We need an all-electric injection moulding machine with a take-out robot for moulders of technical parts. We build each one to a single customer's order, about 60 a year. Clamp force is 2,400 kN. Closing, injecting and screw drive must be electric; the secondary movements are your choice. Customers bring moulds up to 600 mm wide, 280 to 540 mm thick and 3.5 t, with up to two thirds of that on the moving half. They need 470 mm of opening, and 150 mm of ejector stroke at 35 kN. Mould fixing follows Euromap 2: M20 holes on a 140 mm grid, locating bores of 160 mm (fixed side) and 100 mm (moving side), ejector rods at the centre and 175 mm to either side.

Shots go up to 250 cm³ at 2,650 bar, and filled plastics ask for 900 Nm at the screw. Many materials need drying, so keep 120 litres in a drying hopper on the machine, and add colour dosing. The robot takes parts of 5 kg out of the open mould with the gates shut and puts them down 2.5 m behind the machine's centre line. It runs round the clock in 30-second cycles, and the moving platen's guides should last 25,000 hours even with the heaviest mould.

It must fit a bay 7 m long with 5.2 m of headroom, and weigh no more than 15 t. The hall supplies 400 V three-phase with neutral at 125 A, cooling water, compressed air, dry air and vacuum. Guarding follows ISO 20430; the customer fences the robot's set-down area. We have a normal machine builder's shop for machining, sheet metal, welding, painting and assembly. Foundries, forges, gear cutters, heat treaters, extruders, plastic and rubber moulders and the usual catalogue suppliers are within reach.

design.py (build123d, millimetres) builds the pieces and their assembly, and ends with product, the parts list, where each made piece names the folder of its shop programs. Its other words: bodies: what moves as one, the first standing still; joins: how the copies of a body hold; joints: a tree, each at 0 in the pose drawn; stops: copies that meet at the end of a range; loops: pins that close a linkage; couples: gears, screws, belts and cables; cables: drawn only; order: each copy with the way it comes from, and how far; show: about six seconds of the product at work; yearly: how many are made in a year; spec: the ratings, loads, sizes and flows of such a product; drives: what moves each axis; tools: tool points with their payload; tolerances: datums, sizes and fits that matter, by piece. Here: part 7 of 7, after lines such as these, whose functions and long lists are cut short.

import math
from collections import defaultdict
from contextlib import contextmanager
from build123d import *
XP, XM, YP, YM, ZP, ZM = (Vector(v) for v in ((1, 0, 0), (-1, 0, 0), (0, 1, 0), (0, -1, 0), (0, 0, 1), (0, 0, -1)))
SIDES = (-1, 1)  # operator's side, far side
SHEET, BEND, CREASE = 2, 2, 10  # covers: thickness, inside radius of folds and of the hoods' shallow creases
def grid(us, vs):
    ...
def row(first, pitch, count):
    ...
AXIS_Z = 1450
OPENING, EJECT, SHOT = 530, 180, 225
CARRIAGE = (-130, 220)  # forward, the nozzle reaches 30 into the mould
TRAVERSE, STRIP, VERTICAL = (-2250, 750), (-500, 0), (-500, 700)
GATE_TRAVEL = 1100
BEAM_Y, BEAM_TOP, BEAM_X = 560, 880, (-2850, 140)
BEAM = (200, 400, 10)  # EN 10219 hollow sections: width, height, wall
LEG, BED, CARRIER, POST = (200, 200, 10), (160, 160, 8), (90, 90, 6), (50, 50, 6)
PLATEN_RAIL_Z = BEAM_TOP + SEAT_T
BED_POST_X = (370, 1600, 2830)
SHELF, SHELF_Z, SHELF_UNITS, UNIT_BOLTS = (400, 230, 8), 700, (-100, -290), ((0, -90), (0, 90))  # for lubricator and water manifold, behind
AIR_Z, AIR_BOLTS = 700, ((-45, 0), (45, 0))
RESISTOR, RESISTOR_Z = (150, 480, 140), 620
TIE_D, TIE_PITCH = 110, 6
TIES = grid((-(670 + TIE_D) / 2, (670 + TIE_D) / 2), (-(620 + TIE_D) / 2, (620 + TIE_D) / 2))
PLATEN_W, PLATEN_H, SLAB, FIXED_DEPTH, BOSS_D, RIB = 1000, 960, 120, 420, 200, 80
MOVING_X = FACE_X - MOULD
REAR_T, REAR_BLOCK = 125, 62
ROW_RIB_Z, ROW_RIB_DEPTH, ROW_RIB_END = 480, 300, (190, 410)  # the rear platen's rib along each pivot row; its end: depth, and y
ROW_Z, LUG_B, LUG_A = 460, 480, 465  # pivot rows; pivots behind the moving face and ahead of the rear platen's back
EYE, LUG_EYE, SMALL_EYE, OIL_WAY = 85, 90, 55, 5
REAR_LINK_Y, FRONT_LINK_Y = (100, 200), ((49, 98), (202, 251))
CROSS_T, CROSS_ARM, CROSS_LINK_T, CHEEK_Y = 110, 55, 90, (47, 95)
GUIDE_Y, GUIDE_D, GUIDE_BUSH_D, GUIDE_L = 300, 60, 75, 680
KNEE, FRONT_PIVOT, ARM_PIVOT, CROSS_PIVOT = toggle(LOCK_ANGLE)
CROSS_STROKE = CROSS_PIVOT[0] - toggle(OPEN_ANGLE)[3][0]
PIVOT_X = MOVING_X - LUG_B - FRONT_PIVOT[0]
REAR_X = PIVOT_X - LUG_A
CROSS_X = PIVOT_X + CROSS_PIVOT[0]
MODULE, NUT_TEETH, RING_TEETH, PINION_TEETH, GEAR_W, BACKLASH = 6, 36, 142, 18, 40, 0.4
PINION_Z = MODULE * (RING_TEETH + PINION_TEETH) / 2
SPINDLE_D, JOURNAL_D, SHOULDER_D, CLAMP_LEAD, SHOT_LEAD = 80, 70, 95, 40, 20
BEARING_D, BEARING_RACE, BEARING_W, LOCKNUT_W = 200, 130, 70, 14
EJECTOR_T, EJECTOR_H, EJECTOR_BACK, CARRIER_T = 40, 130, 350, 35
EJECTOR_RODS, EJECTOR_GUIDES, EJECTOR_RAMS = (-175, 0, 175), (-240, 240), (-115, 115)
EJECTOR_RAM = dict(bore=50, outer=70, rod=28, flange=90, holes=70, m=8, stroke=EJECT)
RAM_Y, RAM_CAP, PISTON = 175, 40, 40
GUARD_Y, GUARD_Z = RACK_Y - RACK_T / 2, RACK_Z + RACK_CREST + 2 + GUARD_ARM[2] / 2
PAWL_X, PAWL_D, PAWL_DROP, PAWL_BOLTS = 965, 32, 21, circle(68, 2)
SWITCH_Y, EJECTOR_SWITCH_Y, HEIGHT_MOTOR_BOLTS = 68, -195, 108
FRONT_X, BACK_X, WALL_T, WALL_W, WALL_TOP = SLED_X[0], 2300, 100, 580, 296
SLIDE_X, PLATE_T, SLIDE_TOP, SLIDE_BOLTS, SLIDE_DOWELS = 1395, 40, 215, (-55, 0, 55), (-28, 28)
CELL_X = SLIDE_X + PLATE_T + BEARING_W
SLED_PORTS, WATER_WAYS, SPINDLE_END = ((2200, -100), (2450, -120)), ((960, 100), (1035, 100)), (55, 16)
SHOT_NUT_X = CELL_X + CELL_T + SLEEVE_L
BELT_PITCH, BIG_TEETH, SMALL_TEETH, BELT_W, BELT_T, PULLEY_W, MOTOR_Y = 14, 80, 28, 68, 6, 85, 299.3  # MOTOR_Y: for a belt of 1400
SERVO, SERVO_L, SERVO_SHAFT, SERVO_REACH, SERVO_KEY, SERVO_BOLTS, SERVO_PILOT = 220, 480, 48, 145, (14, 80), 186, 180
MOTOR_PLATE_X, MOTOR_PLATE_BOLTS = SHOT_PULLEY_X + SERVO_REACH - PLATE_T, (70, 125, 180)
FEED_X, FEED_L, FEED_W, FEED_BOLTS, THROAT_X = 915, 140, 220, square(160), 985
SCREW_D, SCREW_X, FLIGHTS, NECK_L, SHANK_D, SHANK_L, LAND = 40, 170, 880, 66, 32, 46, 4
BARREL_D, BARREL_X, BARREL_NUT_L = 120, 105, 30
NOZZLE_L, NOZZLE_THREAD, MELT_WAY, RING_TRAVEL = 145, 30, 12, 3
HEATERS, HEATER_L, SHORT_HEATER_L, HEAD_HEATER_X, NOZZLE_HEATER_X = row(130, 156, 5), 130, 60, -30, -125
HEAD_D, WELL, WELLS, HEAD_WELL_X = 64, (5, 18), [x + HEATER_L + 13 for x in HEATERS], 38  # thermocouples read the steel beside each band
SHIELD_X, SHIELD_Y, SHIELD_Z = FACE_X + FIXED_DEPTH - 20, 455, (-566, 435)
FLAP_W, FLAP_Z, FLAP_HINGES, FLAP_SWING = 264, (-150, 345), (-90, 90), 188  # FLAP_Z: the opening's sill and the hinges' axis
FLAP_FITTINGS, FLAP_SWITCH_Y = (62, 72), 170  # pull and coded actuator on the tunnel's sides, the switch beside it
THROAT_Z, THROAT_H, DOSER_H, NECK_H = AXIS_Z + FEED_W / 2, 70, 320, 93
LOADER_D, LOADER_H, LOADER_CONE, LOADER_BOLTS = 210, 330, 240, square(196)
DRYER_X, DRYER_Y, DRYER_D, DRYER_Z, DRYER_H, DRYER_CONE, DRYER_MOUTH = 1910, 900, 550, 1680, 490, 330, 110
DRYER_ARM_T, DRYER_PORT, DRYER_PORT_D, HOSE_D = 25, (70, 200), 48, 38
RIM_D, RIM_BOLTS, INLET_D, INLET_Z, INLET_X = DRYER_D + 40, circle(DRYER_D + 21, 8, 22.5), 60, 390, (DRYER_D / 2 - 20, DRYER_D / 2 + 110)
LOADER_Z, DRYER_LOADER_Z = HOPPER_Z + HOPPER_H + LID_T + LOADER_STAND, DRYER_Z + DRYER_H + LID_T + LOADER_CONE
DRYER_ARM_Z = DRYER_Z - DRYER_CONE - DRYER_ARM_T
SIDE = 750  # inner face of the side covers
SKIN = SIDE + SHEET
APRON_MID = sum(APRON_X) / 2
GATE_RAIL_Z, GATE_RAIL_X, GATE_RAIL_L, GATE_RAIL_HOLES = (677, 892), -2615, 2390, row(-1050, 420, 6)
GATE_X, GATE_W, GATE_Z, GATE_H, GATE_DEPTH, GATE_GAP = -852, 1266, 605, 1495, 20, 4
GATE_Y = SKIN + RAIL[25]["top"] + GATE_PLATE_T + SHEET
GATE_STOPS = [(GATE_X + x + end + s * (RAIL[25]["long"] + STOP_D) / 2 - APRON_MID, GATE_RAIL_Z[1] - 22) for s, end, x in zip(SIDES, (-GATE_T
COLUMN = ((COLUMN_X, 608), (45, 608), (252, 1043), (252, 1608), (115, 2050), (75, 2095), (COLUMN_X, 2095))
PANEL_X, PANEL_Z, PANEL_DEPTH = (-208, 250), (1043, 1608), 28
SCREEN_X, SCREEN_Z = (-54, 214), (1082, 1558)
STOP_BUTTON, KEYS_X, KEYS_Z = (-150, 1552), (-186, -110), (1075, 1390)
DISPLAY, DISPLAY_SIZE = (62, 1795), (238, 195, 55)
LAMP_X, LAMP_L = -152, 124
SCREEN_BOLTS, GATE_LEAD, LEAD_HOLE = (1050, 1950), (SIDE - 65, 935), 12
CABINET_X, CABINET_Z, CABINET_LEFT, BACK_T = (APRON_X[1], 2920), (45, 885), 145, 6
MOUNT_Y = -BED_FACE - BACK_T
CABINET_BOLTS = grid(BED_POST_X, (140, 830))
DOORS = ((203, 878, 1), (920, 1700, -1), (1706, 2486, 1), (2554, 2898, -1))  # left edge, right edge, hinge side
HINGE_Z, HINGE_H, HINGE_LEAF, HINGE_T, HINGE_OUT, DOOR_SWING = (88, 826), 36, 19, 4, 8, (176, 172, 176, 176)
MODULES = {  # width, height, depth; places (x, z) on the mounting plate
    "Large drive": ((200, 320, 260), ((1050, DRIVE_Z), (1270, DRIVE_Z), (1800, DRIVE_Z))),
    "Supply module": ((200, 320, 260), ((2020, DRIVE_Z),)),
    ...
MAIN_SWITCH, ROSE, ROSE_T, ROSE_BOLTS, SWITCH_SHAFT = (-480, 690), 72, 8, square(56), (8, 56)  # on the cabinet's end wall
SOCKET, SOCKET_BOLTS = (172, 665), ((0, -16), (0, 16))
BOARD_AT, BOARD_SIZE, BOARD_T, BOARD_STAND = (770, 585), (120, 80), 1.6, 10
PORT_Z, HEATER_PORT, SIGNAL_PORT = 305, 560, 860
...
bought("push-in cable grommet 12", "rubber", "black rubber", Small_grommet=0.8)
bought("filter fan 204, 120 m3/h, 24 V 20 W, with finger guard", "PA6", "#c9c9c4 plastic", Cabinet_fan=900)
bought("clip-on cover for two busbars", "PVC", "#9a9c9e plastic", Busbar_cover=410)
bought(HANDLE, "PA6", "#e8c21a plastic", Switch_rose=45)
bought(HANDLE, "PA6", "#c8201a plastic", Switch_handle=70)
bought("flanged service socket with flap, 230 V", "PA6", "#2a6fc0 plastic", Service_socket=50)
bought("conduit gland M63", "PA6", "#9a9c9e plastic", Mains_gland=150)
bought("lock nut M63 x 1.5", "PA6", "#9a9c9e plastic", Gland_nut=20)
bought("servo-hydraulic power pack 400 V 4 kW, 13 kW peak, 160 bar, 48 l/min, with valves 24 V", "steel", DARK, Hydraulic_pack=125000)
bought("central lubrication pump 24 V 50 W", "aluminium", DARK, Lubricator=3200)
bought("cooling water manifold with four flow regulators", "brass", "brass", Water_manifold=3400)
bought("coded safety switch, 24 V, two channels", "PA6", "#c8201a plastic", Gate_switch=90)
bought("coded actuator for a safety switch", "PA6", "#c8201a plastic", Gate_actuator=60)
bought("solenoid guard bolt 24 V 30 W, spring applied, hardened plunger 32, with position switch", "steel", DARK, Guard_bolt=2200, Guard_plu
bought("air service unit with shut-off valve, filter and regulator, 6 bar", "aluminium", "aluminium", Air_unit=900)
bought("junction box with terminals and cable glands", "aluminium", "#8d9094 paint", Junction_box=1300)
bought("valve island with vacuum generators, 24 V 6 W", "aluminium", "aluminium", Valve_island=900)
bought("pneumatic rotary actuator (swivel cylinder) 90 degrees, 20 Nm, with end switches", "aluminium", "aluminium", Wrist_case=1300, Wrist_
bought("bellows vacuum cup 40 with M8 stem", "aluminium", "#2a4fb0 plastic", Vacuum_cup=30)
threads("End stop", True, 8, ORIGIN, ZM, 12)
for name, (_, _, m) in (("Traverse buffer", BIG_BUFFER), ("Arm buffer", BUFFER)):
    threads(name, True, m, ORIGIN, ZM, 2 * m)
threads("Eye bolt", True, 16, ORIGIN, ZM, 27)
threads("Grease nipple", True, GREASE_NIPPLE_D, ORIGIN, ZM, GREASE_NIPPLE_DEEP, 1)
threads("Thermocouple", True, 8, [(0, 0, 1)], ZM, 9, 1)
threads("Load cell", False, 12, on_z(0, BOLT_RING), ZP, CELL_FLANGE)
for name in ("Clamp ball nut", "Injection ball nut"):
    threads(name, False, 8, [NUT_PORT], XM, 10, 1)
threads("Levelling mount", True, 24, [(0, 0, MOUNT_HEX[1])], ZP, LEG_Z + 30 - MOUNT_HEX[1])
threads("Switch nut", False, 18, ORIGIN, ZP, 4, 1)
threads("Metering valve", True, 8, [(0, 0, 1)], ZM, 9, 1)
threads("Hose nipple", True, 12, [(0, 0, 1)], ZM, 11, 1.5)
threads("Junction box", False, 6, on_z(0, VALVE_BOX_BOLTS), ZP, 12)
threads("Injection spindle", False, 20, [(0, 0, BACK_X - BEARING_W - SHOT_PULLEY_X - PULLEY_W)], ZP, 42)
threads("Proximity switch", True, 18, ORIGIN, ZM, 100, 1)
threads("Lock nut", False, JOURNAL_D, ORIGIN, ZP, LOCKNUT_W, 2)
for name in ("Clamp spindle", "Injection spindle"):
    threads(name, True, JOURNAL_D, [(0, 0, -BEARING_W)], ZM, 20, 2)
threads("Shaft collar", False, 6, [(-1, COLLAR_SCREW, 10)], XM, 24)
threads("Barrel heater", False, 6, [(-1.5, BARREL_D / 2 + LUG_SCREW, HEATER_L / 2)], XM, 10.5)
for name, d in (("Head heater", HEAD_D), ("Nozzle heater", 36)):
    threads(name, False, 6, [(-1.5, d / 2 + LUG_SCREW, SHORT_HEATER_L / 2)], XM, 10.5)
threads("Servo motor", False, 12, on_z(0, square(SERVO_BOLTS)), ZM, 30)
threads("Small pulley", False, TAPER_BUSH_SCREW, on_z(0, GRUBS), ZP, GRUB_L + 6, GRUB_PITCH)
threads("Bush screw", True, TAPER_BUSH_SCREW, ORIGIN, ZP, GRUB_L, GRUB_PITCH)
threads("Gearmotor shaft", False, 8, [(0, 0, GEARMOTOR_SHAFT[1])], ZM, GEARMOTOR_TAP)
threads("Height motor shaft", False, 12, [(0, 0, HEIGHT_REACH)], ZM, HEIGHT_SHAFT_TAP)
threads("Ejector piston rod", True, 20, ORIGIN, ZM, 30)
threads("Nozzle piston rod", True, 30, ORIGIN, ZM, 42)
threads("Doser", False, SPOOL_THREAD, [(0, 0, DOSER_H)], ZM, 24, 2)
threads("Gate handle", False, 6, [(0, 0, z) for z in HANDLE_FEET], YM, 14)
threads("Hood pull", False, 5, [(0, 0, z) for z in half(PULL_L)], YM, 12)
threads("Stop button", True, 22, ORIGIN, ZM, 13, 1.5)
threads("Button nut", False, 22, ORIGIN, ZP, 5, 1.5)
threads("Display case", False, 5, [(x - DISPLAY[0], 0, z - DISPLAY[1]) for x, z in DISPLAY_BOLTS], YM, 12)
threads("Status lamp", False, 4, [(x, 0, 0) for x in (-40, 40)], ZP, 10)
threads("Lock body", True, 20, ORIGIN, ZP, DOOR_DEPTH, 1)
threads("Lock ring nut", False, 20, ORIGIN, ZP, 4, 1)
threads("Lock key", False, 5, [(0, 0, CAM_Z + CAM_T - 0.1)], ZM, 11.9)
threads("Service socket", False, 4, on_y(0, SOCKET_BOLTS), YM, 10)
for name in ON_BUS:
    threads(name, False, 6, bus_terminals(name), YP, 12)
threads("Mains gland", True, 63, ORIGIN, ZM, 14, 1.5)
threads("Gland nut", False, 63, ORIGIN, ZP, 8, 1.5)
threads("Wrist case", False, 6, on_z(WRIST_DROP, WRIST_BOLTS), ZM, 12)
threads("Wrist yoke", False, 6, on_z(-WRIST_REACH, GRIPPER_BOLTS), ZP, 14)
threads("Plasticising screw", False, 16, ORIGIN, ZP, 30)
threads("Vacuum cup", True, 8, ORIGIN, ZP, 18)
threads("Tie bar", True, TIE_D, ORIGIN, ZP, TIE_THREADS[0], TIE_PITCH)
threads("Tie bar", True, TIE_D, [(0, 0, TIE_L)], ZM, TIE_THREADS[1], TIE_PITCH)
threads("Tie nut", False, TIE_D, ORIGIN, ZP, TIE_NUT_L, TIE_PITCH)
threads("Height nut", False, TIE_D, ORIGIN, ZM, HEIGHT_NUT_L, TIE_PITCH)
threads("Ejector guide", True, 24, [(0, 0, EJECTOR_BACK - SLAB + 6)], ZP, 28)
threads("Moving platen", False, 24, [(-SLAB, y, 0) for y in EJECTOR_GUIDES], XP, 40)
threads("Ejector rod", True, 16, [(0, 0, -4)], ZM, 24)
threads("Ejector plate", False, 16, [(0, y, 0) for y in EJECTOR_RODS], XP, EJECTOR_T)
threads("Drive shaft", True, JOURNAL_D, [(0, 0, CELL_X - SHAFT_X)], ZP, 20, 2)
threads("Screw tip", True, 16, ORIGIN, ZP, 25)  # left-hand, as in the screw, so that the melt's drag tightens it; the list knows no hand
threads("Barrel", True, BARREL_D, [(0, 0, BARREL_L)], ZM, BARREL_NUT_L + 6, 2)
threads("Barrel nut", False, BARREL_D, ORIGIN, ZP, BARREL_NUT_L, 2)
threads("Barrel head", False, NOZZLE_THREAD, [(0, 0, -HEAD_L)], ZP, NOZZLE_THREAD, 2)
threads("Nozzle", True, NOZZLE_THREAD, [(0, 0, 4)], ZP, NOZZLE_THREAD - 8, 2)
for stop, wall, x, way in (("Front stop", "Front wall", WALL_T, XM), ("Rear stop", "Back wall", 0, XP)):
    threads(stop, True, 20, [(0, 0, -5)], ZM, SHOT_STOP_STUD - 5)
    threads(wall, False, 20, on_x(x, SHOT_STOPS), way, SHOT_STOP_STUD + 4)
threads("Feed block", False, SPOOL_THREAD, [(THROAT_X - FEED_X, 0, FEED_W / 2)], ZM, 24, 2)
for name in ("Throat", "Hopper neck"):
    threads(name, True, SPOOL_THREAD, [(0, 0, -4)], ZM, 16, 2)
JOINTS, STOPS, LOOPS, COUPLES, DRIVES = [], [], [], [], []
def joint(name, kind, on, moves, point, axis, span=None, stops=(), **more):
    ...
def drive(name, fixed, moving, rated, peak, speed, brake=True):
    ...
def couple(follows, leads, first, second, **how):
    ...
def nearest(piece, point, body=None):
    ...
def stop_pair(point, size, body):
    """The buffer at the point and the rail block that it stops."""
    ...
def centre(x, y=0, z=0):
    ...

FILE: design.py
def list_joints():
    joint("mould height", "slide", "frame", "rear platen", centre(REAR_X), XP, HEIGHT, [(nearest("End stop", (x, y - BEAM_Y, PLATEN_RAIL_Z)), "Rail block 45-1") for x, y in HEIGHT_STOPS])
    joint("ring gear", "hinge", "rear platen", "ring gear", centre(REAR_X), XP)
    pinion_per_mm = 360 / TIE_PITCH * NUT_TEETH / PINION_TEETH
    joint("height pinion", "hinge", "rear platen", "height pinion", centre(REAR_X, 0, PINION_Z), XP, [end * pinion_per_mm for end in HEIGHT], after={"clamp": 0})
    couple("ring gear", "height pinion", "Ring gear-1", "Height pinion-1", ratio=-PINION_TEETH / RING_TEETH)
    for k, (y, z) in enumerate(TIES, 1):
        joint(f"height nut {k}", "hinge", "rear platen", f"height nut {k}", centre(REAR_X, y, z), XP)
        if k > 1:  # the ring gear drives these three too; a joint has one leader, so they are listed as following their tie bars
            couple(f"height nut {k}", "mould height", f"Height nut-{k}", f"Tie bar-{k}", ratio=360 / TIE_PITCH)
    couple("height nut 1", "ring gear", "Height nut-1", "Ring gear-1", ratio=-RING_TEETH / NUT_TEETH)
    couple("mould height", "height nut 1", "Tie bar-1", "Height nut-1", ratio=TIE_PITCH / 360)
    drive("height pinion", "Height motor-1", "Height motor shaft-1", 60, 150, 360)

    joint("clamp", "slide", "rear platen", "crosshead", centre(CROSS_X), XP, (-CROSS_STROKE, 0), [("Shaft collar-1", "Crosshead-1"), ("End cap-1", "Crosshead-1")])
    joint("clamp spindle", "hinge", "rear platen", "clamp spindle", centre(REAR_X), XP)
    couple("clamp spindle", "clamp", "Clamp spindle-1", "Clamp ball nut-1", ratio=-360 / CLAMP_LEAD, unit=True)
    drive("clamp", "Clamp motor-1", "Clamp rotor-1", 84000, 170000, 700)
    joint("platen", "slide", "frame", "moving platen", centre(MOVING_X), XP)
    for v, name in ((1, "upper"), (-1, "lower")):
        joint(f"{name} rear pivot", "hinge", "rear platen", f"{name} rear links", pivot((0, ROW_Z), v), YP)
        joint(f"{name} knee", "hinge", f"{name} rear links", f"{name} front links", pivot(KNEE, v), YP)
        joint(f"{name} crosshead pivot", "hinge", "crosshead", f"{name} crosshead link", pivot(CROSS_PIVOT, v), YP)
        LOOPS.append({"between": [f"{name} crosshead link", f"{name} rear links"], "at": list(pivot(ARM_PIVOT, v)), "axis": list(YP)})
        LOOPS.append({"between": [f"{name} front links", "moving platen"], "at": list(pivot(FRONT_PIVOT, v)), "axis": list(YP)})
    joint("ejector", "slide", "moving platen", "ejector", centre(MOVING_X - EJECTOR_BACK), XP, (0, EJECT), [("Ejector plate-1", "Ejector carrier-1"), ("Ejector piston rod-1", "Ejector cylinder-1")])
    drive("ejector", "Ejector cylinder-1", "Ejector piston rod-1", 40000, 60000, 200, False)  # with its twin
    joint("guard bolt", "slide", "rear platen", "guard bolt", PLACES["Guard bolt"][0].position, ZP, (-PAWL_DROP, 0), [("Guard plunger-1", "Guard bolt-1")] * 2)
    drive("guard bolt", "Guard bolt-1", "Guard plunger-1", 30, 60, 200, False)  # the coil lifts it; its spring drops it when a gate opens

    joint("carriage", "slide", "frame", "carriage", centre(FRONT_X), XP, CARRIAGE, [("Nozzle piston rod-1", "Nozzle cylinder-1")] * 2)
    drive("carriage", "Nozzle piston rod-1", "Nozzle cylinder-1", 40000, 50000, 80, False)  # with its twin
    joint("injection", "slide", "carriage", "slide", centre(SLIDE_X), XP, (0, SHOT), [("Front stop-1", "Slide plate-1"), ("Rear stop-1", "Slide plate-1")])
    joint("injection spindle", "hinge", "carriage", "injection spindle", centre(BACK_X), XP)
    joint("injection motor", "hinge", "carriage", "injection motor", centre(MOTOR_PLATE_X, MOTOR_Y), XP)
    couple("injection spindle", "injection", "Injection spindle-1", "Injection ball nut-1", ratio=-360 / SHOT_LEAD, unit=True)
    couple("injection motor", "injection spindle", "Small pulley-2", "Spindle pulley-1", belt="Belt-2")
    drive("injection", "Servo motor-2", "Servo shaft-2", 125000, 333000, 200)
    joint("screw", "hinge", "slide", "screw", centre(SLIDE_X), XP)
    joint("metering motor", "hinge", "slide", "metering motor", centre(SLIDE_X, -MOTOR_Y), XP)
    couple("metering motor", "screw", "Small pulley-1", "Screw pulley-1", belt="Belt-1")
    drive("screw", "Servo motor-1", "Servo shaft-1", 450, 900, 1950)
    joint("check ring", "slide", "screw", "check ring", centre(SCREW_X), XP, (0, RING_TRAVEL), [("Check ring-1", "Screw tip-1"), ("Check ring-1", "Ring seat-1")], holds_by="load")  # it is free to turn too

    per_mm = 360 / (math.pi * PINION_D)
    joint("traverse", "slide", "frame", "robot carriage", (ROBOT_X, HEAD_Y, ROBOT_TOP), YP, TRAVERSE, [(f"Traverse buffer-{k}", "Truck-1") for k in (1, 2)], after={"vertical": VERTICAL[1]})
    joint("strip", "slide", "robot carriage", "strip arm", (STRIP_X, HEAD_Y, STRIP_Z), XP, STRIP, [("Arm buffer-3", "Arm end-1"), ("Arm buffer-1", "Head plate-1")])
    joint("vertical", "slide", "strip arm", "vertical arm", (LIFT_X, HEAD_Y, LIFT_MOTOR_Z), ZP, VERTICAL, [("Arm buffer-7", "Arm end-2"), ("Arm buffer-5", "Arm lug-1")])
    for k, (axis, on, turn, sense, speed) in enumerate((("vertical", "strip arm", XP, 1, 2700), ("strip", "robot carriage", ZP, -1, 2000), ("traverse", "robot carriage", ZP, -1, 3000)), 1):
        joint(f"{axis} pinion", "hinge", on, f"{axis} pinion", PLACES["Gearmotor"][k - 1].position, turn)
        couple(f"{axis} pinion", axis, f"{axis.title()} pinion-1", f"{axis.title()} rack-1", ratio=sense * per_mm * (-1 if axis == "vertical" else 1), unit=True)
        drive(axis, f"Gearmotor-{k}", f"Gearmotor shaft-{k}", 850, 2400, speed)
    joint("wrist", "hinge", "vertical arm", "gripper", WRIST, YP, (0, 90))
    drive("wrist", "Wrist case-1", "Wrist yoke-1", 20, 20, 180, False)

    for s, name in zip(SIDES, ("near gate", "far gate")):
        buffers = [stop_pair((APRON_MID + x, s * SKIN, z), 25, name) for x, z in GATE_STOPS]
        joint(name, "slide", "frame", name, (GATE_X, s * SKIN, GATE_RAIL_Z[1]), XP, (-GATE_TRAVEL, 0), buffers)
    joint("purge flap", "hinge", "frame", "purge flap", centre(SHIELD_X + SHEET + HINGE_OUT, 0, FLAP_Z[1]), YM, (0, FLAP_SWING), [("Purge tunnel-1", "Purge shield-1")], holds_by="hand")
    joint("main switch", "hinge", "frame", "main switch", (CABINET_X[1], *MAIN_SWITCH), XP, (0, 90), [("Switch handle-1", "Switch rose-1")] * 2, holds_by=["Switch rose-1", "Switch handle-1"])
    for k, door in enumerate(DOORS):
        name, locks = f"door {k + 1}", {}
        for (x, z), side in zip(lock_places(door), ("lower", "upper")):
            locks[f"{name} {side} lock"] = 90
            joint(f"{name} {side} lock", "hinge", name, f"{name} {side} lock", (x, -SKIN, z), YP * (door[2] if side == "upper" else -door[2]))
        after = locks or {"door 2 lower lock": 90, "door 2 upper lock": 90, "door 2": 90}
        joint(name, "hinge", "frame", name, (hinge_axis(door), -SKIN - HINGE_OUT, HINGE_Z[0]), ZP * door[2], (0, DOOR_SWING[k]), after=after)


list_joints()
CABLES, UNDER, FLOOR = [], 430, 60  # cables to the clamp run under its beams, those to the back under the sills
CORE, CORE_PITCH = 13, 14
NEUTRAL, NEUTRAL_ROW, LIGHT_BLUE = 10, 15, "#6fb4e6 plastic"  # the neutral core, and how far its terminals lie behind those of the phases
STRAP_Y, STRAP_Z, STRAP_LUG = -330, (660, 840), 20  # the rear platen's earth strap hangs in a loop, from a lug on the beam that points down
LOOM = Vector(2350, -280, 440)  # the robot's loom begins here
GREY, AIR, WATER, HOSE, EARTH, HEATPROOF = "#9a9c9e plastic", "#d8dde2 plastic", "#2a6fc0 plastic", "#b9b6a4 plastic", "#9bb52a plastic", "PTFE"


def cable(d, *runs, finish="black rubber"):
    """runs: a body and the corners of the cable's way on it; from one run to the next it hangs in a free loop."""
    through = []
    for body, *points in runs:
        points = [Vector(p) for p in points]
        ways = [(b - a).normalized() for a, b in zip(points, points[1:])]
        marks = [(points[0], ways[0])]
        for corner, before, after in zip(points[1:], ways, ways[1:]):
            back = 3.1 * d * math.tan(math.radians(before.get_angle(after)) / 2)
            marks += [(corner - before * back, before), (corner + after * back, after)]
        through += [[body, [round(c, 1) for c in p], [round(c, 3) for c in way]] for p, way in (*marks, (points[-1], ways[-1]))]
    CABLES.append({"d": d, "finish": finish, "through": through})


def plug(name, k=0, u=0):
    (_, h, deep), places = MODULES[name]
    return Vector(places[k][0] + u, MOUNT_Y - deep + 30, places[k][1] - h / 2 - 5)


def board_terminal(u):
    return Vector(BOARD_AT[0] + u, MOUNT_Y - BOARD_STAND - 7, BOARD_AT[1] - BOARD_SIZE[1] / 2)


def link(d, a, b, z, y=-700, finish="black rubber"):
    """From plug to plug inside the cabinet: down from each, and along in front of the units."""
    drop = lambda p: [p, p + ZM * 3.3 * d, (p.X, y, p.Z - 3.3 * d), (p.X, y, z)] if p.Z - z > 10 * d and p.Y - y > 6.2 * d else [p, (p.X, p.Y, z)]
    cable(d, ("frame", *drop(a), *drop(b)[::-1]), finish=finish)


def to_bed(start, y, port=None, z=PORT_Z):
    """From a plug down, and through its port in the mounting plate."""
    return [start, (start.X, start.Y, z), *([(port, MOUNT_Y - 50, z)] if port else []), (port or start.X, y, z)]


def signal(start, lane, y):
    u, v = 8 * (lane % 5 - 2), 8 * (lane // 5 - 1.5)
    return [start, (start.X, start.Y, 492), (SIGNAL_PORT + u, start.Y, 492), (SIGNAL_PORT + u, start.Y, PORT_Z + v), (SIGNAL_PORT + u, y, PORT_Z + v)]


def clampward(y, x):
    """From the bed to a lane beside the near clamp beam, clear of the falling parts."""
    return [(200, y, UNDER), (-100, y - 240, UNDER), (x, y - 240, UNDER)]


def to_shelf(x):
    """Along the floor behind the bed, and up to the lubricator."""
    return [(x, DRYER_Y - 140, FLOOR), (x, DRYER_Y - 140, SHELF_Z + 40), (x, DRYER_Y - 70, SHELF_Z + 40)]


# Electrics
# The ducts, clips and drag chains that carry cables and hoses aren't drawn
# Mains, 3 x 400 V, 125 A, in single cores of 50 mm2: conduit, isolator with fuses and outside handle, line filter, main contactor, supply module.
#   A 6 A breaker feeds the 24 V supply and the service socket.
# Neutral, 25 mm2, the return of all 230 V loads: conduit, the isolator's fourth pole, line filter, the heater relays' return terminals;
#   the service socket's runs from the isolator with its live core.
# Earth: from the conduit to the earth bar, and on to the frame; straps to the doors and the rear platen, and a core in each motor and heater cable.
# DC bus, 600 V, 120 A: two copper bars of 20 x 5 from the supply module to all eight drives; the brake resistor hangs behind the machine.
#   Large drives 1, 2, 3 (90 A, 220 A peak): clamp, metering and injection motor; one hybrid cable of 24 each, with encoder and brake.
#   Small drives 1 to 5 (9 A, 27 A peak): mould height, hydraulic pack, traverse, strip, vertical; hybrid cables of 11, the robot's in its loom.
# Heating, 230 V, 3 x 20 A: from the main contactor over a 25 A breaker and the heater relays to five barrel bands, head band and nozzle band;
#   their thermocouples come back to the relays' inputs.
# 24 V, 20 A: from the power supply to controller, safety relay, output board, screens, fan, doser, loaders and the robot's valves and lamps.
#   Controller inputs: both height switches, ejector switch and transducer, load cell; through the loom, the robot's arm-up and wrist switches.
#   Its data bus runs from drive to drive.
#   Output board, switching the plus side: hydraulic valves, lubricator, status lamp.
#   Safety relay: either gate switch or stop button takes the torque off all drives, so that the brakes close, and cuts the guard bolt's coil,
#   whose position switch it reads; the stop buttons drop the main contactor too. The purge flap's switch takes the torque off injection,
#   metering and hydraulic pack; the door of the works' fence round the robot's set-down place, off the robot.
def lay_cables():
    right = CABINET_X[1]
    cable(44, ("frame", (right + 250, GLAND[0], 420), (right + 250, *GLAND), (right, *GLAND)), finish=GREY)
    (_, h, _), [(_, z)] = MODULES["Main contactor"]
    for u in row(0, CORE_PITCH, 3):
        feed, filtered, level = plug("Isolator", u=2 + u), plug("Line filter", u=u - 40), GLAND[1] - CORE_PITCH + u
        cable(CORE, ("frame", (right, feed.Y, level), (feed.X, feed.Y, level), feed))
        link(CORE, plug("Isolator", u=u - 40), plug("Line filter", u=40 - u), 470 - u, 0)
        cable(CORE, ("frame", filtered, (filtered.X, filtered.Y, z + h / 2)))
        link(CORE, plug("Main contactor", u=u - 40), plug("Supply module", u=70 - u), 200 - u, 0)
    behind, level = YP * NEUTRAL_ROW, GLAND[1] - NEUTRAL
    feed = plug("Isolator", u=2) + behind
    cable(NEUTRAL, ("frame", (right, feed.Y, level), (feed.X, feed.Y, level), feed), finish=LIGHT_BLUE)
    link(NEUTRAL, plug("Isolator", u=-12) + behind, plug("Line filter", u=12) + behind, 500, 0, LIGHT_BLUE)
    link(NEUTRAL, plug("Line filter") + behind, plug("Heater relays", u=80), 230, -640, LIGHT_BLUE)
    link(12, plug("Main contactor", u=10), plug("Heater breaker", u=-12), 210, 0)
    link(12, plug("Heater breaker", u=12), plug("Heater relays", u=100), 110, -675)
    link(8, plug("Isolator", u=40) + YP * 15, plug("Circuit breakers", u=-14), 560)
    link(8, plug("Circuit breakers", u=14), plug("Power supply", u=-25), 90)
    feed = plug("Circuit breakers")
    cable(8, ("frame", feed, feed + ZM * 30, (feed.X, -690, feed.Z - 30), (feed.X, -690, 78), (SOCKET[0], -690, 78), (SOCKET[0], -690, SOCKET[1]), (SOCKET[0], -SKIN, SOCKET[1])))
    earth, stud = plug("Earth bar"), Vector(CABINET_BOLTS[-2][0], MOUNT_Y - 8, CABINET_BOLTS[-2][1])
    cable(10, ("frame", (right, GLAND[0] + 12, GLAND[1]), (earth.X + 40, GLAND[0] + 12, GLAND[1]), (earth.X + 40, earth.Y, 300), earth + XP * 40), finish=EARTH)
    cable(10, ("frame", earth, (earth.X, earth.Y, 320), (stud.X, stud.Y - 70, 250), stud + YM * 70, stud), finish=EARTH)
    feed, port, y = plug("Supply module", u=20), 1725, DRYER_Y + BED[1] / 2 + RESISTOR[2] - 30
    resistor = [(port, y, FLOOR - 15), (BED_POST_X[1], y, FLOOR - 15), (BED_POST_X[1], y, RESISTOR_Z - RESISTOR[1] / 2 - 5)]
    cable(12, ("frame", feed, (feed.X, feed.Y, PORT_Z), (1900, -690, PORT_Z), (port, -690, PORT_Z), (port, -150, PORT_Z), (port, -150, FLOOR - 15), *resistor))
    bus = [("Large drive", 0), ("Large drive", 1), ("Small drive", 0), ("Large drive", 2), ("Supply module", 0), *(("Small drive", k) for k in range(1, 5))]
    for (a, i), (b, j) in zip(bus, bus[1:]):
        link(6, plug(a, i, MODULES[a][0][0] / 2 - 14), plug(b, j, 14 - MODULES[b][0][0] / 2), 365, -660)
    link(6, plug("Controller", u=140), plug("Large drive", 0, -86), 340, -660)
    link(5, plug("Power supply", u=25), plug("Safety relay", u=-12), 484)
    link(5, plug("Power supply"), plug("Controller", u=30), 484, -540)
    link(4, plug("Power supply", u=12), board_terminal(-45), 488, -540)
    link(4, plug("Controller", u=70), board_terminal(-30), 510, -480)
    link(5, plug("Safety relay", u=-5), plug("Main contactor", u=30), 150, -690)
    link(5, plug("Safety relay", u=-12) + YP * 12, plug("Large drive", 0, -70), 380, -680)
    link(4, plug("Safety relay", u=-5) + YP * 12, plug("Controller", u=15), 505, -520)
    link(5, plug("Controller", u=45), plug("Heater relays", u=130), 300, -560)
    fan = Vector(right - 30, FAN[0], FAN[1] - FAN_W / 2)
    link(4, plug("Power supply", u=-12), fan, 130, -660)
    for k, door in enumerate(DOORS):  # from each door's stud to the nearest bolt of the mounting plate
        x, z = earth_stud(door)
        bolt = min(CABINET_BOLTS, key=lambda p: math.dist(p, (x, z)))
        lane = (bolt[0], MOUNT_Y - 40, bolt[1])
        cable(3, (f"door {k + 1}", (x, 12 - SKIN, z), (x, 36 - SKIN, z)), ("frame", (x + 30 * door[2], -590, 70), (x + 30 * door[2], lane[1], 70), (bolt[0], lane[1], 70), lane, (bolt[0], MOUNT_Y - 8, bolt[1])), finish=EARTH)

    x, y, (low, high) = REAR_X + REAR_T / 2, BEAM[0] / 2 - BEAM_Y, STRAP_Z
    cable(6, ("frame", (x, y, high), (x, y + STRAP_LUG, high - STRAP_LUG), (x, y + STRAP_LUG, low)), ("rear platen", (x, STRAP_Y, low), (x, STRAP_Y, 891)), finish=EARTH)
    box = REAR_X - 200
    cable(24, ("frame", *to_bed(plug("Large drive"), -130), *clampward(-130, -2300)), ("rear platen", (box, -260, 1000), (box, -260, 1670), (box, -60, 1670)))
    box = REAR_X - 251
    cable(11, ("frame", *to_bed(plug("Small drive"), -105), *clampward(-105, -2350)), ("rear platen", (box, -225, 1000), (box, -225, 1996), (box, -22, 1996)))
    (x0, y0), (x1, y1), top = *SLED_PORTS, AXIS_Z + SERVO / 2 + 22
    box = SLIDE_X + PLATE_T + 350
    cable(24, ("frame", *to_bed(plug("Large drive", 1), -150), (1270, -150, 790), (1900, -150, 790)), ("carriage", (x0, y0, 1050), (x0, y0, AXIS_Z), (x0, -MOTOR_Y, AXIS_Z), (x0, -MOTOR_Y, 1560)), ("slide", (box, -MOTOR_Y, top + 30), (box, -MOTOR_Y, top)))
    box = MOTOR_PLATE_X + PLATE_T + 350
    cable(24, ("frame", *to_bed(plug("Large drive", 2), -110), (1800, -110, 760), (2150, -110, 760)), ("carriage", (x1, y1, 1050), (x1, y1, 1232), (2750, y1, 1232), (box, y1, 1680), (box, MOTOR_Y, 1680), (box, MOTOR_Y, top)))
    cable(11, ("frame", *to_bed(plug("Small drive", 1), -220), (2190, -220, 613), (2100, -220, 613), (2100, -80, 613)))

    under = AXIS_Z - BARREL_D / 2 - 30
    cable(14, ("frame", *to_bed(plug("Heater relays", u=HEATER_PORT - 640), -40), (HEATER_PORT, -40, 700), (1050, -40, 700), (1050, -40, 1050)), ("carriage", (HEATERS[-1] + 65, 0, under - 30), (HEATERS[-1] + 65, 0, under)), finish=HEATPROOF)
    for a, b in zip(HEATERS, HEATERS[1:]):
        cable(10, ("carriage", (b + 45, 0, under + 9), (a + 85, 0, under + 9)), finish=HEATPROOF)
    box, tip = AXIS_Z - HEAD_D / 2 - 23, AXIS_Z - 41
    cable(6, ("carriage", (HEATERS[0] + 45, 0, under + 9), (70, 0, under + 9), (40, 0, box), (HEAD_HEATER_X + 50, 0, box)), finish=HEATPROOF)
    cable(6, ("carriage", (HEAD_HEATER_X + 10, 0, box), (-45, 0, box), (-62, 0, tip), (NOZZLE_HEATER_X + 50, 0, tip)), finish=HEATPROOF)
    for k, (x, r) in enumerate(((HEAD_WELL_X, HEAD_D / 2), *((x, BARREL_D / 2) for x in WELLS))):
        feed, lane, rise, y = plug("Heater relays", u=HEATER_PORT - 655) + YP * 4 * k, -90 + 4 * k, WELLS[-1] - 20 + 4 * k, -50 + 3.2 * k
        along = [(rise, -102, under - 30), (rise, -102, AXIS_Z + 45), (rise, y, AXIS_Z + 80), *[(x, y, AXIS_Z + 80)] * (x < rise), (x, -4, AXIS_Z + r + 20)]
        z = PORT_Z - 10 + 4 * k
        cable(3, ("frame", *to_bed(feed, lane, z=z), (feed.X, lane, 700), (1030, lane, 700), (1030, lane, 1050)), ("carriage", *along), finish=HEATPROOF)
    inputs = iter(plug("Controller", u=u) for u in row(78, 5.5, 11))
    for k, x in enumerate(HEIGHT_SWITCHES):
        y, z = -BEAM_Y - SWITCH_Y, 600 + 10 * k
        cable(5, ("frame", *signal(next(inputs), k, -200 + 6 * k), *clampward(-200 + 6 * k, -2875), (-2875, -440 + 6 * k, z), (-2875, y, z), (x, y, z), (x, y, BEAM_TOP - 12)))
    x = MOVING_X - EJECTOR_BACK - 101
    cable(5, ("frame", *signal(next(inputs), 2, -188), *clampward(-188, -500), (-700, -428, 760), (-900, -428, 760)), ("moving platen", (x - 25, -290, 900), (x - 25, -290, 1380), (x - 25, EJECTOR_SWITCH_Y, 1380), (x - 25, EJECTOR_SWITCH_Y, AXIS_Z), (x, EJECTOR_SWITCH_Y, AXIS_Z)))
    cable(4, ("moving platen", (x - 25, EJECTOR_SWITCH_Y, 1410), (x - 25, EJECTOR_RAMS[0], 1380), (x - 70, EJECTOR_RAMS[0], 1380), (x - 70, EJECTOR_RAMS[0], AXIS_Z - EJECTOR_RAM["outer"] / 2)))
    cable(5, ("frame", *signal(next(inputs), 3, -180), (900, -180, 790), (1900, -180, 790)), ("carriage", (x0, y0 - 20, 1050), (x0, y0 - 20, 1600), (x0 - 40, y0 - 20, 1600)), ("slide", (CELL_X + 80, 0, 1600), (CELL_X + 11, 0, 1600), (CELL_X + 11, 0, AXIS_Z + BEARING_D / 2)))
    lead = signal(board_terminal(0), 4, -170)
    cable(5, ("frame", *lead, (lead[-1][0], -170, FLOOR), *to_shelf(1395)))
    x, crest, bolt = REAR_X + REAR_T + 12, REAR_X + ROW_RIB_DEPTH + 12, PLACES["Guard bolt"][0].position
    arm = [(crest, -310, 900), (crest, -310, 1040), (x, -310, 1040), (x, -310, 1300), (x, GUARD_Y - 40, 1300), (x, GUARD_Y - 40, bolt.Z + 4), (x + 80, GUARD_Y, bolt.Z + 4), bolt + Vector(-120, 0, 4), bolt + Vector(-60, 0, 60), bolt + Vector(-27, 0, 60)]
    cable(5, ("frame", *signal(plug("Safety relay", u=2) + YP * 12, 5, -164), *clampward(-164, -1950)), ("rear platen", *arm))
    cable(6, ("frame", *signal(board_terminal(20), 6, -205), (2440, -205, 305), (2440, -205, 600), (2440, -90, 600)))
    for k, s in enumerate(SIDES):
        y, z = s * GATE_LEAD[0], GATE_LEAD[1]
        cable(5, ("frame", *signal(plug("Safety relay", u=2 + 6 * k), 7 + k, -60 + 6 * k), (170, -60 + 6 * k, 400), (170, -60 + 6 * k, z), (170, y, z), (GATE_SWITCH_X, y, z), (GATE_SWITCH_X, s * (SIDE - 33), z)))
    x, y, z = SHIELD_X + 15, FLAP_SWITCH_Y + 13, AXIS_Z + FLAP_FITTINGS[1]
    cable(5, ("frame", *signal(plug("Safety relay", u=8) + YP * 12, 17, 7), (178, 7, 400), (178, 7, 925), (x, y + 50, 1000), (x, y + 50, z), (x, y, z)))
    x, z = STOP_BUTTON
    button = [(170, 780, 1400), (170, 780, 1620), (x + 60, 780, 1620), (x, 730, 1620), (x, 730, z), (x, GATE_Y - 45, z)]
    cable(5, ("frame", *signal(plug("Safety relay", u=14) + YP * 12, 18, 14), (186, 14, 400), (186, 14, 945), (186, 700, 945), *button))
    lead = signal(plug("Safety relay", u=14) + YM * 12, 19, 21)
    cable(5, ("frame", *lead, (lead[-1][0], 21, FLOOR), (lead[-1][0], 1300, FLOOR)))  # to the works' fence
    behind = lambda k: [(180 + 8 * k, -48 + 7 * k, 400), (180 + 8 * k, -48 + 7 * k, 945), (180 + 8 * k, -700, 945)]
    cable(7, ("frame", *signal(next(inputs), 9, -48), *behind(0), (150, -700, 1300), (150, 20 - GATE_Y - PANEL_DEPTH, 1300)))
    cable(5, ("frame", *signal(next(inputs), 10, -41), *behind(1), (170, -776, 1400), (150, -776, DISPLAY[1] - 60), (DISPLAY[0], -776, DISPLAY[1] - 60), (DISPLAY[0], -GATE_Y, DISPLAY[1] - 60)))
    cable(5, ("frame", *signal(plug("Safety relay", u=14), 11, -34), *behind(2), (178, -770, 1400), (170, -770, 1620), (STOP_BUTTON[0], -770, 1620), (STOP_BUTTON[0], -770, STOP_BUTTON[1]), (STOP_BUTTON[0], 45 - GATE_Y - PANEL_DEPTH, STOP_BUTTON[1])))
    cable(4, ("frame", *signal(board_terminal(30), 12, -27), *behind(3), (186, -780, 1400), (180, -780, 1660), (LAMP_X, -780, 1660), (LAMP_X, -780, COLUMN[-1][1])))
    keys = Vector(sum(KEYS_X) / 2, -GATE_Y - PANEL_DEPTH, sum(KEYS_Z) / 2)
    cable(3, ("frame", keys, keys + YP * 14, (SCREEN_X[0] - 7, keys.Y + 14, keys.Z)))
    for k, (y, z) in enumerate(((-125, THROAT_Z + THROAT_H + 155), (-135, LOADER_Z + 100))):
        x = THROAT_X + 150
        cable(5, ("frame", *signal(next(inputs), 13 + k, -20 + 6 * k), (x - 40, -20 + 6 * k, 500), (x - 40, -20 + 6 * k, 1050)), ("carriage", (x - 20, -250 - 6 * k, 1300), (x - 20, -250 - 6 * k, 1600), (x, y, z - 120), (x, y, z), (THROAT_X + (45, 63)[k], y, z)))
    z = DRYER_LOADER_Z + 30
    lead = signal(next(inputs), 15, 0)
    cable(5, ("frame", *lead, (lead[-1][0], 0, FLOOR - 15), (1490, 700, FLOOR - 15), (1490, 700, z - 150), (DRYER_X - 135, DRYER_Y, z - 150), (DRYER_X - 135, DRYER_Y, z)))

    # the robot's loom: its three motor cables, 24 V, bus and air, drawn as one to the junction box
    chain_x, chain_y = LOOM_PORT[0], HEAD_Y + 90
    for k in range(3):
        cable(11, ("frame", *to_bed(plug("Small drive", 2 + k), LOOM.Y, LOOM.X + 12 * (k - 1)), LOOM + XP * 12 * (k - 1)))
    cable(7, ("frame", *signal(next(inputs), 16, -190), (2250, -190, 300), (2300, -265, 300), (2350, -265, 340), LOOM + YP * 15))
    branch = Vector(ROBOT_X, 1050, 2630)  # the leads of the corner lamps leave here
    cable(40, ("frame", LOOM, (2350, -280, 835), (1800, -60, 835), (215, -60, 835), (215, 620, 900), (215, 620, 2150), (-385, 620, 2150), (-385, 250, 2150), (-385, 250, 2630), (-385, 1050, 2630), branch))
    (x0, x1), (front, back), deck = JUNCTION[0], (HEAD_Y + y for y in JUNCTION[1]), TRUCK_Z + TRUCK_T
    z = deck + LOOM_PORT[1]
    cable(40, ("frame", branch, (chain_x, 1050, 2630), (chain_x, 1420, 2630), (chain_x, 1420, 2886), (chain_x, LOOM_ANCHOR, 2886)), ("robot carriage", (chain_x, HEAD_Y - 300, z), (chain_x, front, z)))
    cable(11, ("robot carriage", (x0, HEAD_Y - 205, 3150), (x0 - 40, HEAD_Y - 205, 3150), (x0 - 40, HEAD_Y - 300, 3150), (ROBOT_X, HEAD_Y - 300, 3245), (ROBOT_X, HEAD_Y - 212, 3245)))
    cable(11, ("robot carriage", (x1, HEAD_Y - 200, 3190), (170, HEAD_Y - 200, 3190), (280, HEAD_Y - 120, 3170), (280, HEAD_Y - 87, 3100), (280, HEAD_Y - 87, 2847), (STRIP_MOTOR[0] + 62, HEAD_Y - 87, 2847)), finish=AIR)
    cable(8, ("robot carriage", (30, back, 3240), (30, HEAD_Y + 60, 3240), (60, HEAD_Y + 130, 3240), (60, HEAD_Y + 130, 3121)), finish=AIR)
    cable(30, ("robot carriage", (x1, HEAD_Y - 200, 3230), (215, HEAD_Y - 200, 3230), (215, chain_y + 110, 3290), (215, chain_y + 110, 2990), (730, chain_y, 2990), (730, chain_y, 3140)), ("strip arm", (600, chain_y, 3250), (0, chain_y, 3290)))
    cable(11, ("strip arm", (0, chain_y, 3290), (-80, chain_y, 3290), (-80, chain_y, 3420), (-211, chain_y, 3420), (-211, chain_y, 3352)))
    y, z = HEAD_Y + CLEAR_SWITCH[0], CLEAR_SWITCH[1]
    cable(5, ("strip arm", (0, chain_y, 3290), (-40, chain_y, z), (-40, y, z), (LIFT_X + 112, y, z)))
    for u, finish in ((-24, "black rubber"), (-12, AIR), (0, AIR), (12, AIR)):
        x, y = WRIST.X + u, HEAD_Y + 66
        down = [(x, y, WRIST.Z + 38), (x, HEAD_Y + 30, WRIST.Z + 38)] if u else [(x, y, WRIST.Z)]
        hand = [] if u else [("gripper", WRIST + Vector(0, 100, -40), WRIST + Vector(0, 120, -60))]
        cable(6, ("strip arm", (0, chain_y, 3290 + u), (-60, chain_y + 80, 3290 + u), (x, chain_y + 80, 3290 + u), (x, chain_y + 80, 3800)), ("vertical arm", (x, y, 3700), *down), *hand, finish=finish)
    for u, v in CUPS:
        cable(4, ("gripper", WRIST + Vector(0, 120, -60), *([WRIST + Vector(u, 100, -50)] if v < 0 else []), WRIST + Vector(u, v, -50), WRIST + Vector(u, v, -80)), finish=AIR)
    for (end, y), s in grid(list(zip(SIDES, ROBOT_Y)), SIDES):
        x, z = ROBOT_X + 6 * s, ROBOT_Z + 40
        cable(4, ("frame", branch, (x, BEAM_PORT_Y + 5 * end, 2700), (x, BEAM_PORT_Y + 5 * end, z), (ROBOT_X + 116 * s, y - 200 * end, z), (ROBOT_X + 116 * s, y + 4 * end, z)))

def lay_hoses():
    """Oil, water, air and granules. Water, compressed air, the loaders' vacuum and the dryer's dry air come from the works, behind the machine"""
    for k, (s, port) in enumerate(grid(SIDES, (0, 1))):
        x, y, lane = -1375 + 30 * port, s * (228 - 15 * port), 20 + 15 * k
        side = s * (380 + 15 * port)
        valve = [(2400, lane, 668), (2400, lane, 725)]
        ram = [(-1215 - 25 * port, s * 305, 900), (-1215 - 25 * port, s * 305, 1340), (-1215 - 25 * port, y, 1340), (-1215 - 25 * port, y, AXIS_Z), (x, y, AXIS_Z), (x, s * 150, AXIS_Z)]
        cable(12, ("frame", *valve, (215, lane, 725), (215, lane, 455), (-100, side, 455), (-500, side, 455), (-700, side, 730), (-900, side, 730)), ("moving platen", *ram))
        x = (730, 1110)[port]
        cable(12, ("frame", (2450, lane, 668), (2450, lane, 745), (1400, lane, 745), (x + 20, s * (RAM_Y - 15), 745), (x + 20, s * (RAM_Y - 15), 900)), ("carriage", (x, s * RAM_Y, 1330), (x, s * RAM_Y, AXIS_Z - 40)))
    manifold = PLACES["Water manifold"][0].position
    for k, (x, y) in enumerate(WATER_WAYS):
        top, lane = manifold + Vector(0, 36 * k - 54, 110), 410 + 20 * k
        cable(10, ("frame", top, top + ZP * (60 + 15 * k), (1150 + 20 * k, lane, 880), (x - 150, lane, 880), (x - 150, lane, 1100)), ("carriage", (x, y, 1280), (x, y, AXIS_Z - FEED_W / 2 - 20)), finish=WATER)
    cable(10, ("carriage", *((x, y, THROAT_Z + z) for (x, y), zs in zip(WATER_WAYS, ((20, 55), (55, 20))) for z in zs)), finish=WATER)
    for x, y in ((1050, -30), (1080, 30)):
        port = manifold + Vector(-30, y, 25)
        cable(20, ("frame", port, (x, port.Y, port.Z), (x, port.Y, FLOOR), (x, 1300, FLOOR)), finish=WATER)
    x = BED_POST_X[1] + BED[0] / 2 + 36
    cable(10, ("frame", (x, DRYER_Y + 33, AIR_Z), (x, DRYER_Y + 130, AIR_Z), (x, DRYER_Y + 130, 60)), finish=AIR)
    cable(10, ("frame", (x, DRYER_Y - 33, AIR_Z), (x, DRYER_Y - 130, AIR_Z), (x, DRYER_Y - 130, 60), (2680, 450, 60), (2680, -190, 60), (2680, -190, 320), (2600, -265, 400), (LOOM.X + 25, -265, 400), LOOM + XP * 15), finish=AIR)
    tops = [(BODY_OF[f"Metering valve-{k}"], place.position + Plane(place).z_dir * 16, Plane(place).z_dir) for k, place in enumerate(PLACES["Metering valve"], 1)]

    def valve_near(point):
        body, top, out = min(tops, key=lambda t: (t[1] - Vector(point)).length)
        return body, top, top + out * 14

    def valve(point, v, y):
        return valve_near(pivot(point, v, y))

    def oil_line(a, b):
        cable(4, *([(*a, *b[:0:-1])] if a[0] == b[0] else [a, (b[0], *b[:0:-1])]), finish=AIR)

    crest, inside = REAR_X + ROW_RIB_DEPTH + 8, ROW_RIB_Z - RIB / 2 - 8  # the lines pass round the rear platen's ribs
    for v, s in grid(SIDES, SIDES):  # one main line, and from valve to valve along each link
        y = s * sum(REAR_LINK_Y) / 2
        rear, knee, front = (valve(point, v, y) for point in ((0, ROW_Z), KNEE, FRONT_PIVOT))
        x, z = REAR_X + REAR_T + 8, AXIS_Z + v * (ROW_Z + EYE + 30)
        round_rib = [Vector(x, y, AXIS_Z + v * inside), Vector(crest, y, AXIS_Z + v * inside), Vector(crest, y, z)]
        oil_line(("rear platen", Vector(x, -150, 1200), *[Vector(x, y, 1200)] * (s > 0), *round_rib, Vector(PIVOT_X - 80, y, z)), rear)
        oil_line(rear, knee)
        oil_line(knee, front)
    for v in SIDES:
        near, far = (valve(point, v, 0) for point in (CROSS_PIVOT, ARM_PIVOT))
        oil_line(("rear platen", Vector(x, -150, 1200), Vector(x, -150, AXIS_Z + v * 295), Vector(x, 0, AXIS_Z + v * 295), Vector(x + 30, 0, AXIS_Z + v * 295)), far)
        oil_line(far, near)
    main = [*to_shelf(1420)[::-1], (230, 430, FLOOR), (230, 430, UNDER), (-1900, 430, UNDER), (-1900, -140, UNDER), (-2050, -140, UNDER)]
    cable(4, ("frame", *main), ("rear platen", (x - 60, -140, 850), (crest, -140, 850), (crest, -140, AXIS_Z - inside), (x, -140, AXIS_Z - inside), (x, -140, 1170), (x, -150, 1200)), finish=AIR)
    near, far = (valve_near(centre(CROSS_X, s * GUIDE_Y, CROSS_ARM)) for s in SIDES)  # the crosshead's bushes and its ball nut
    nut, face, z = valve_near(centre(CROSS_X + CROSS_T / 2, BEARING_D / 2)), CROSS_X + CROSS_T / 2 + 5, AXIS_Z + 110
    oil_line(("rear platen", Vector(x, -150, 1200), Vector(x, -370, 1200), Vector(x, -370, z), Vector(x + 30, -370, z)), near)
    cable(4, ("crosshead", near[1], (CROSS_X, -GUIDE_Y, z), (face, 60 - GUIDE_Y, z), (face, GUIDE_Y - 60, z), (CROSS_X, GUIDE_Y, z), far[1]), finish=AIR)
    cable(4, ("crosshead", (face, 150, z), (nut[1].X, 150, AXIS_Z), nut[1]), finish=AIR)
    for s, y in zip(SIDES, EJECTOR_GUIDES):  # the ejector's bushes, from the upper front pivots
        body, top, _ = valve(FRONT_PIVOT, 1, s * sum(REAR_LINK_Y) / 2)
        x, z = MOVING_X - EJECTOR_BACK - 60, AXIS_Z + 92
        way = [top, top + ZP * 15, (x, s * 278, top.Z + 15), (x, s * 278, z), (x + 30, s * 278, z)]
        oil_line((body, *way), valve_near(centre(MOVING_X - EJECTOR_BACK, y, EJECTOR_H / 2)))
    (x, y), (_, top, _) = SLED_PORTS[0], valve_near(centre(SHOT_NUT_X, -BEARING_D / 2))  # the injection ball nut
    main = [*to_shelf(1445)[::-1], (1445, -200, FLOOR), (1445, -200, 790), (1900, -200, 790)]
    cable(4, ("frame", *main), ("carriage", (x - 20, y, 1050), (x - 20, y, 1380), (x - 50, y - 40, 1380)), ("slide", top + Vector(70, -25, 0), top + YM * 25, top), finish=AIR)
    top = DRYER_Z + DRYER_H
    x, y, z = DRYER_X + DRYER_PORT[0], DRYER_Y + DRYER_PORT[1], DRYER_Z + INLET_Z
    cable(HOSE_D, ("frame", (x, y, top - 40), (x, y, top + 130), (x, y + 240, top + 130), (x, y + 240, 400)), finish=HOSE)
    x = DRYER_X + INLET_X[1] + 160
    cable(50, ("frame", (DRYER_X, DRYER_Y, DRYER_Z - 150), (DRYER_X, DRYER_Y, z), (x, DRYER_Y, z), (x, DRYER_Y, 400)), finish="#b4502e plastic")
    z = LOADER_H + 30
    cable(HOSE_D, ("frame", (DRYER_X, DRYER_Y + 113, DRYER_LOADER_Z + z - 30), (DRYER_X, DRYER_Y + 440, DRYER_LOADER_Z + z - 30), (DRYER_X, DRYER_Y + 440, 400)), finish=HOSE)
    cable(HOSE_D, ("carriage", (THROAT_X, 105, LOADER_Z + z), (THROAT_X, 400, LOADER_Z + z), (900, 400, LOADER_Z), (900, 400, 1700)), ("frame", (1050, 760, 1000), (1050, 760, 400)), finish=HOSE)
    cable(HOSE_D, ("carriage", (THROAT_X, 163, LOADER_Z + 190), (THROAT_X, 300, LOADER_Z + 190), (830, 300, LOADER_Z - 30), (830, 300, 1700)), ("frame", (950, 520, 1000), (950, 640, 600), (DRYER_X, 640, 600), (DRYER_X, DRYER_Y, 950), (DRYER_X, DRYER_Y, DRYER_ARM_Z)), finish=HOSE)
    cable(HOSE_D, ("frame", (DRYER_X + 163, DRYER_Y, DRYER_LOADER_Z + 190), (DRYER_X + 320, DRYER_Y, DRYER_LOADER_Z + 190), (DRYER_X + 320, DRYER_Y + 120, top + 100), (DRYER_X + 320, DRYER_Y + 120, 400)), finish=HOSE)


lay_cables()
lay_hoses()

BODIES = defaultdict(list, frame=[])
for copy, body in BODY_OF.items():
    BODIES[body].append(copy)

product = {
    "name": "All-electric injection moulding machine, 2400 kN, with take-out robot",
    "yearly": 60,
    "pieces": PIECES,
    "bodies": dict(BODIES),
    "joins": JOINS,
    "joints": JOINTS,
    "stops": STOPS,
    "loops": LOOPS,
    "couples": COUPLES,
    "drives": DRIVES,
    "tools": [{"on": "Gripper plate-1", "at": list(WRIST + ZM * (WRIST_REACH + GRIPPER_T + 44)), "payload_kg": 5}],
    "cables": CABLES,
    "order": STEPS[0],
    "tolerances": {"together": [["Sled", "Front wall"], ["Sled", "Back wall"], ["Slide shoe", "Slide plate"]]},  # lined up and bolted, then reamed for their dowels from below
    "show": [
        {"move": {"carriage": CARRIAGE[0], "injection": 150, "screw": 720, "vertical": VERTICAL[1]}, "seconds": 1},
        {"move": {"injection": 0, "check ring": RING_TRAVEL, "traverse": -HEAD_Y}, "seconds": 1.2},
        {"move": {"clamp": -CROSS_STROKE, "wrist": 90, "strip": -200}, "seconds": 0.8},
        {"move": {"vertical": VERTICAL[0]}, "seconds": 0.7},
        {"move": {"ejector": EJECT, "strip": -330}, "seconds": 0.5},
        {"move": {"ejector": 0, "strip": -200}, "seconds": 0.4},
        {"move": {"vertical": VERTICAL[1]}, "seconds": 0.7},
        {"move": {"clamp": 0, "traverse": 0, "strip": 0, "wrist": 0, "carriage": 0}, "seconds": 1.2},
        {"move": {"vertical": 0, "check ring": 0}, "seconds": 0.6},
    ],
    "spec": {  # the clamp's load is the crosshead's peak, which the toggle turns into 2400 kN
        "grams": 12_000_000,
        "volts": 400,
        "hot": {f"{piece}-{k}": 250 for piece in ("Barrel heater", "Head heater", "Nozzle heater") for k in range(1, len(PLACES[piece]) + 1)},
        "flows": [{"of": "water", "bar": 6, "in": centre(x, y, 5 - FEED_W / 2), "out": centre(x, y, FEED_W / 2 - 5), "bore": 8} for x, y in WATER_WAYS],
        "loads": [{"in": "Barrel-1", "bar": 2650}, {"joint": "clamp", "newtons": 170000}, {"joint": "injection", "newtons": 333000}, {"joint": "screw", "newton_metres": 900}],
    },
}
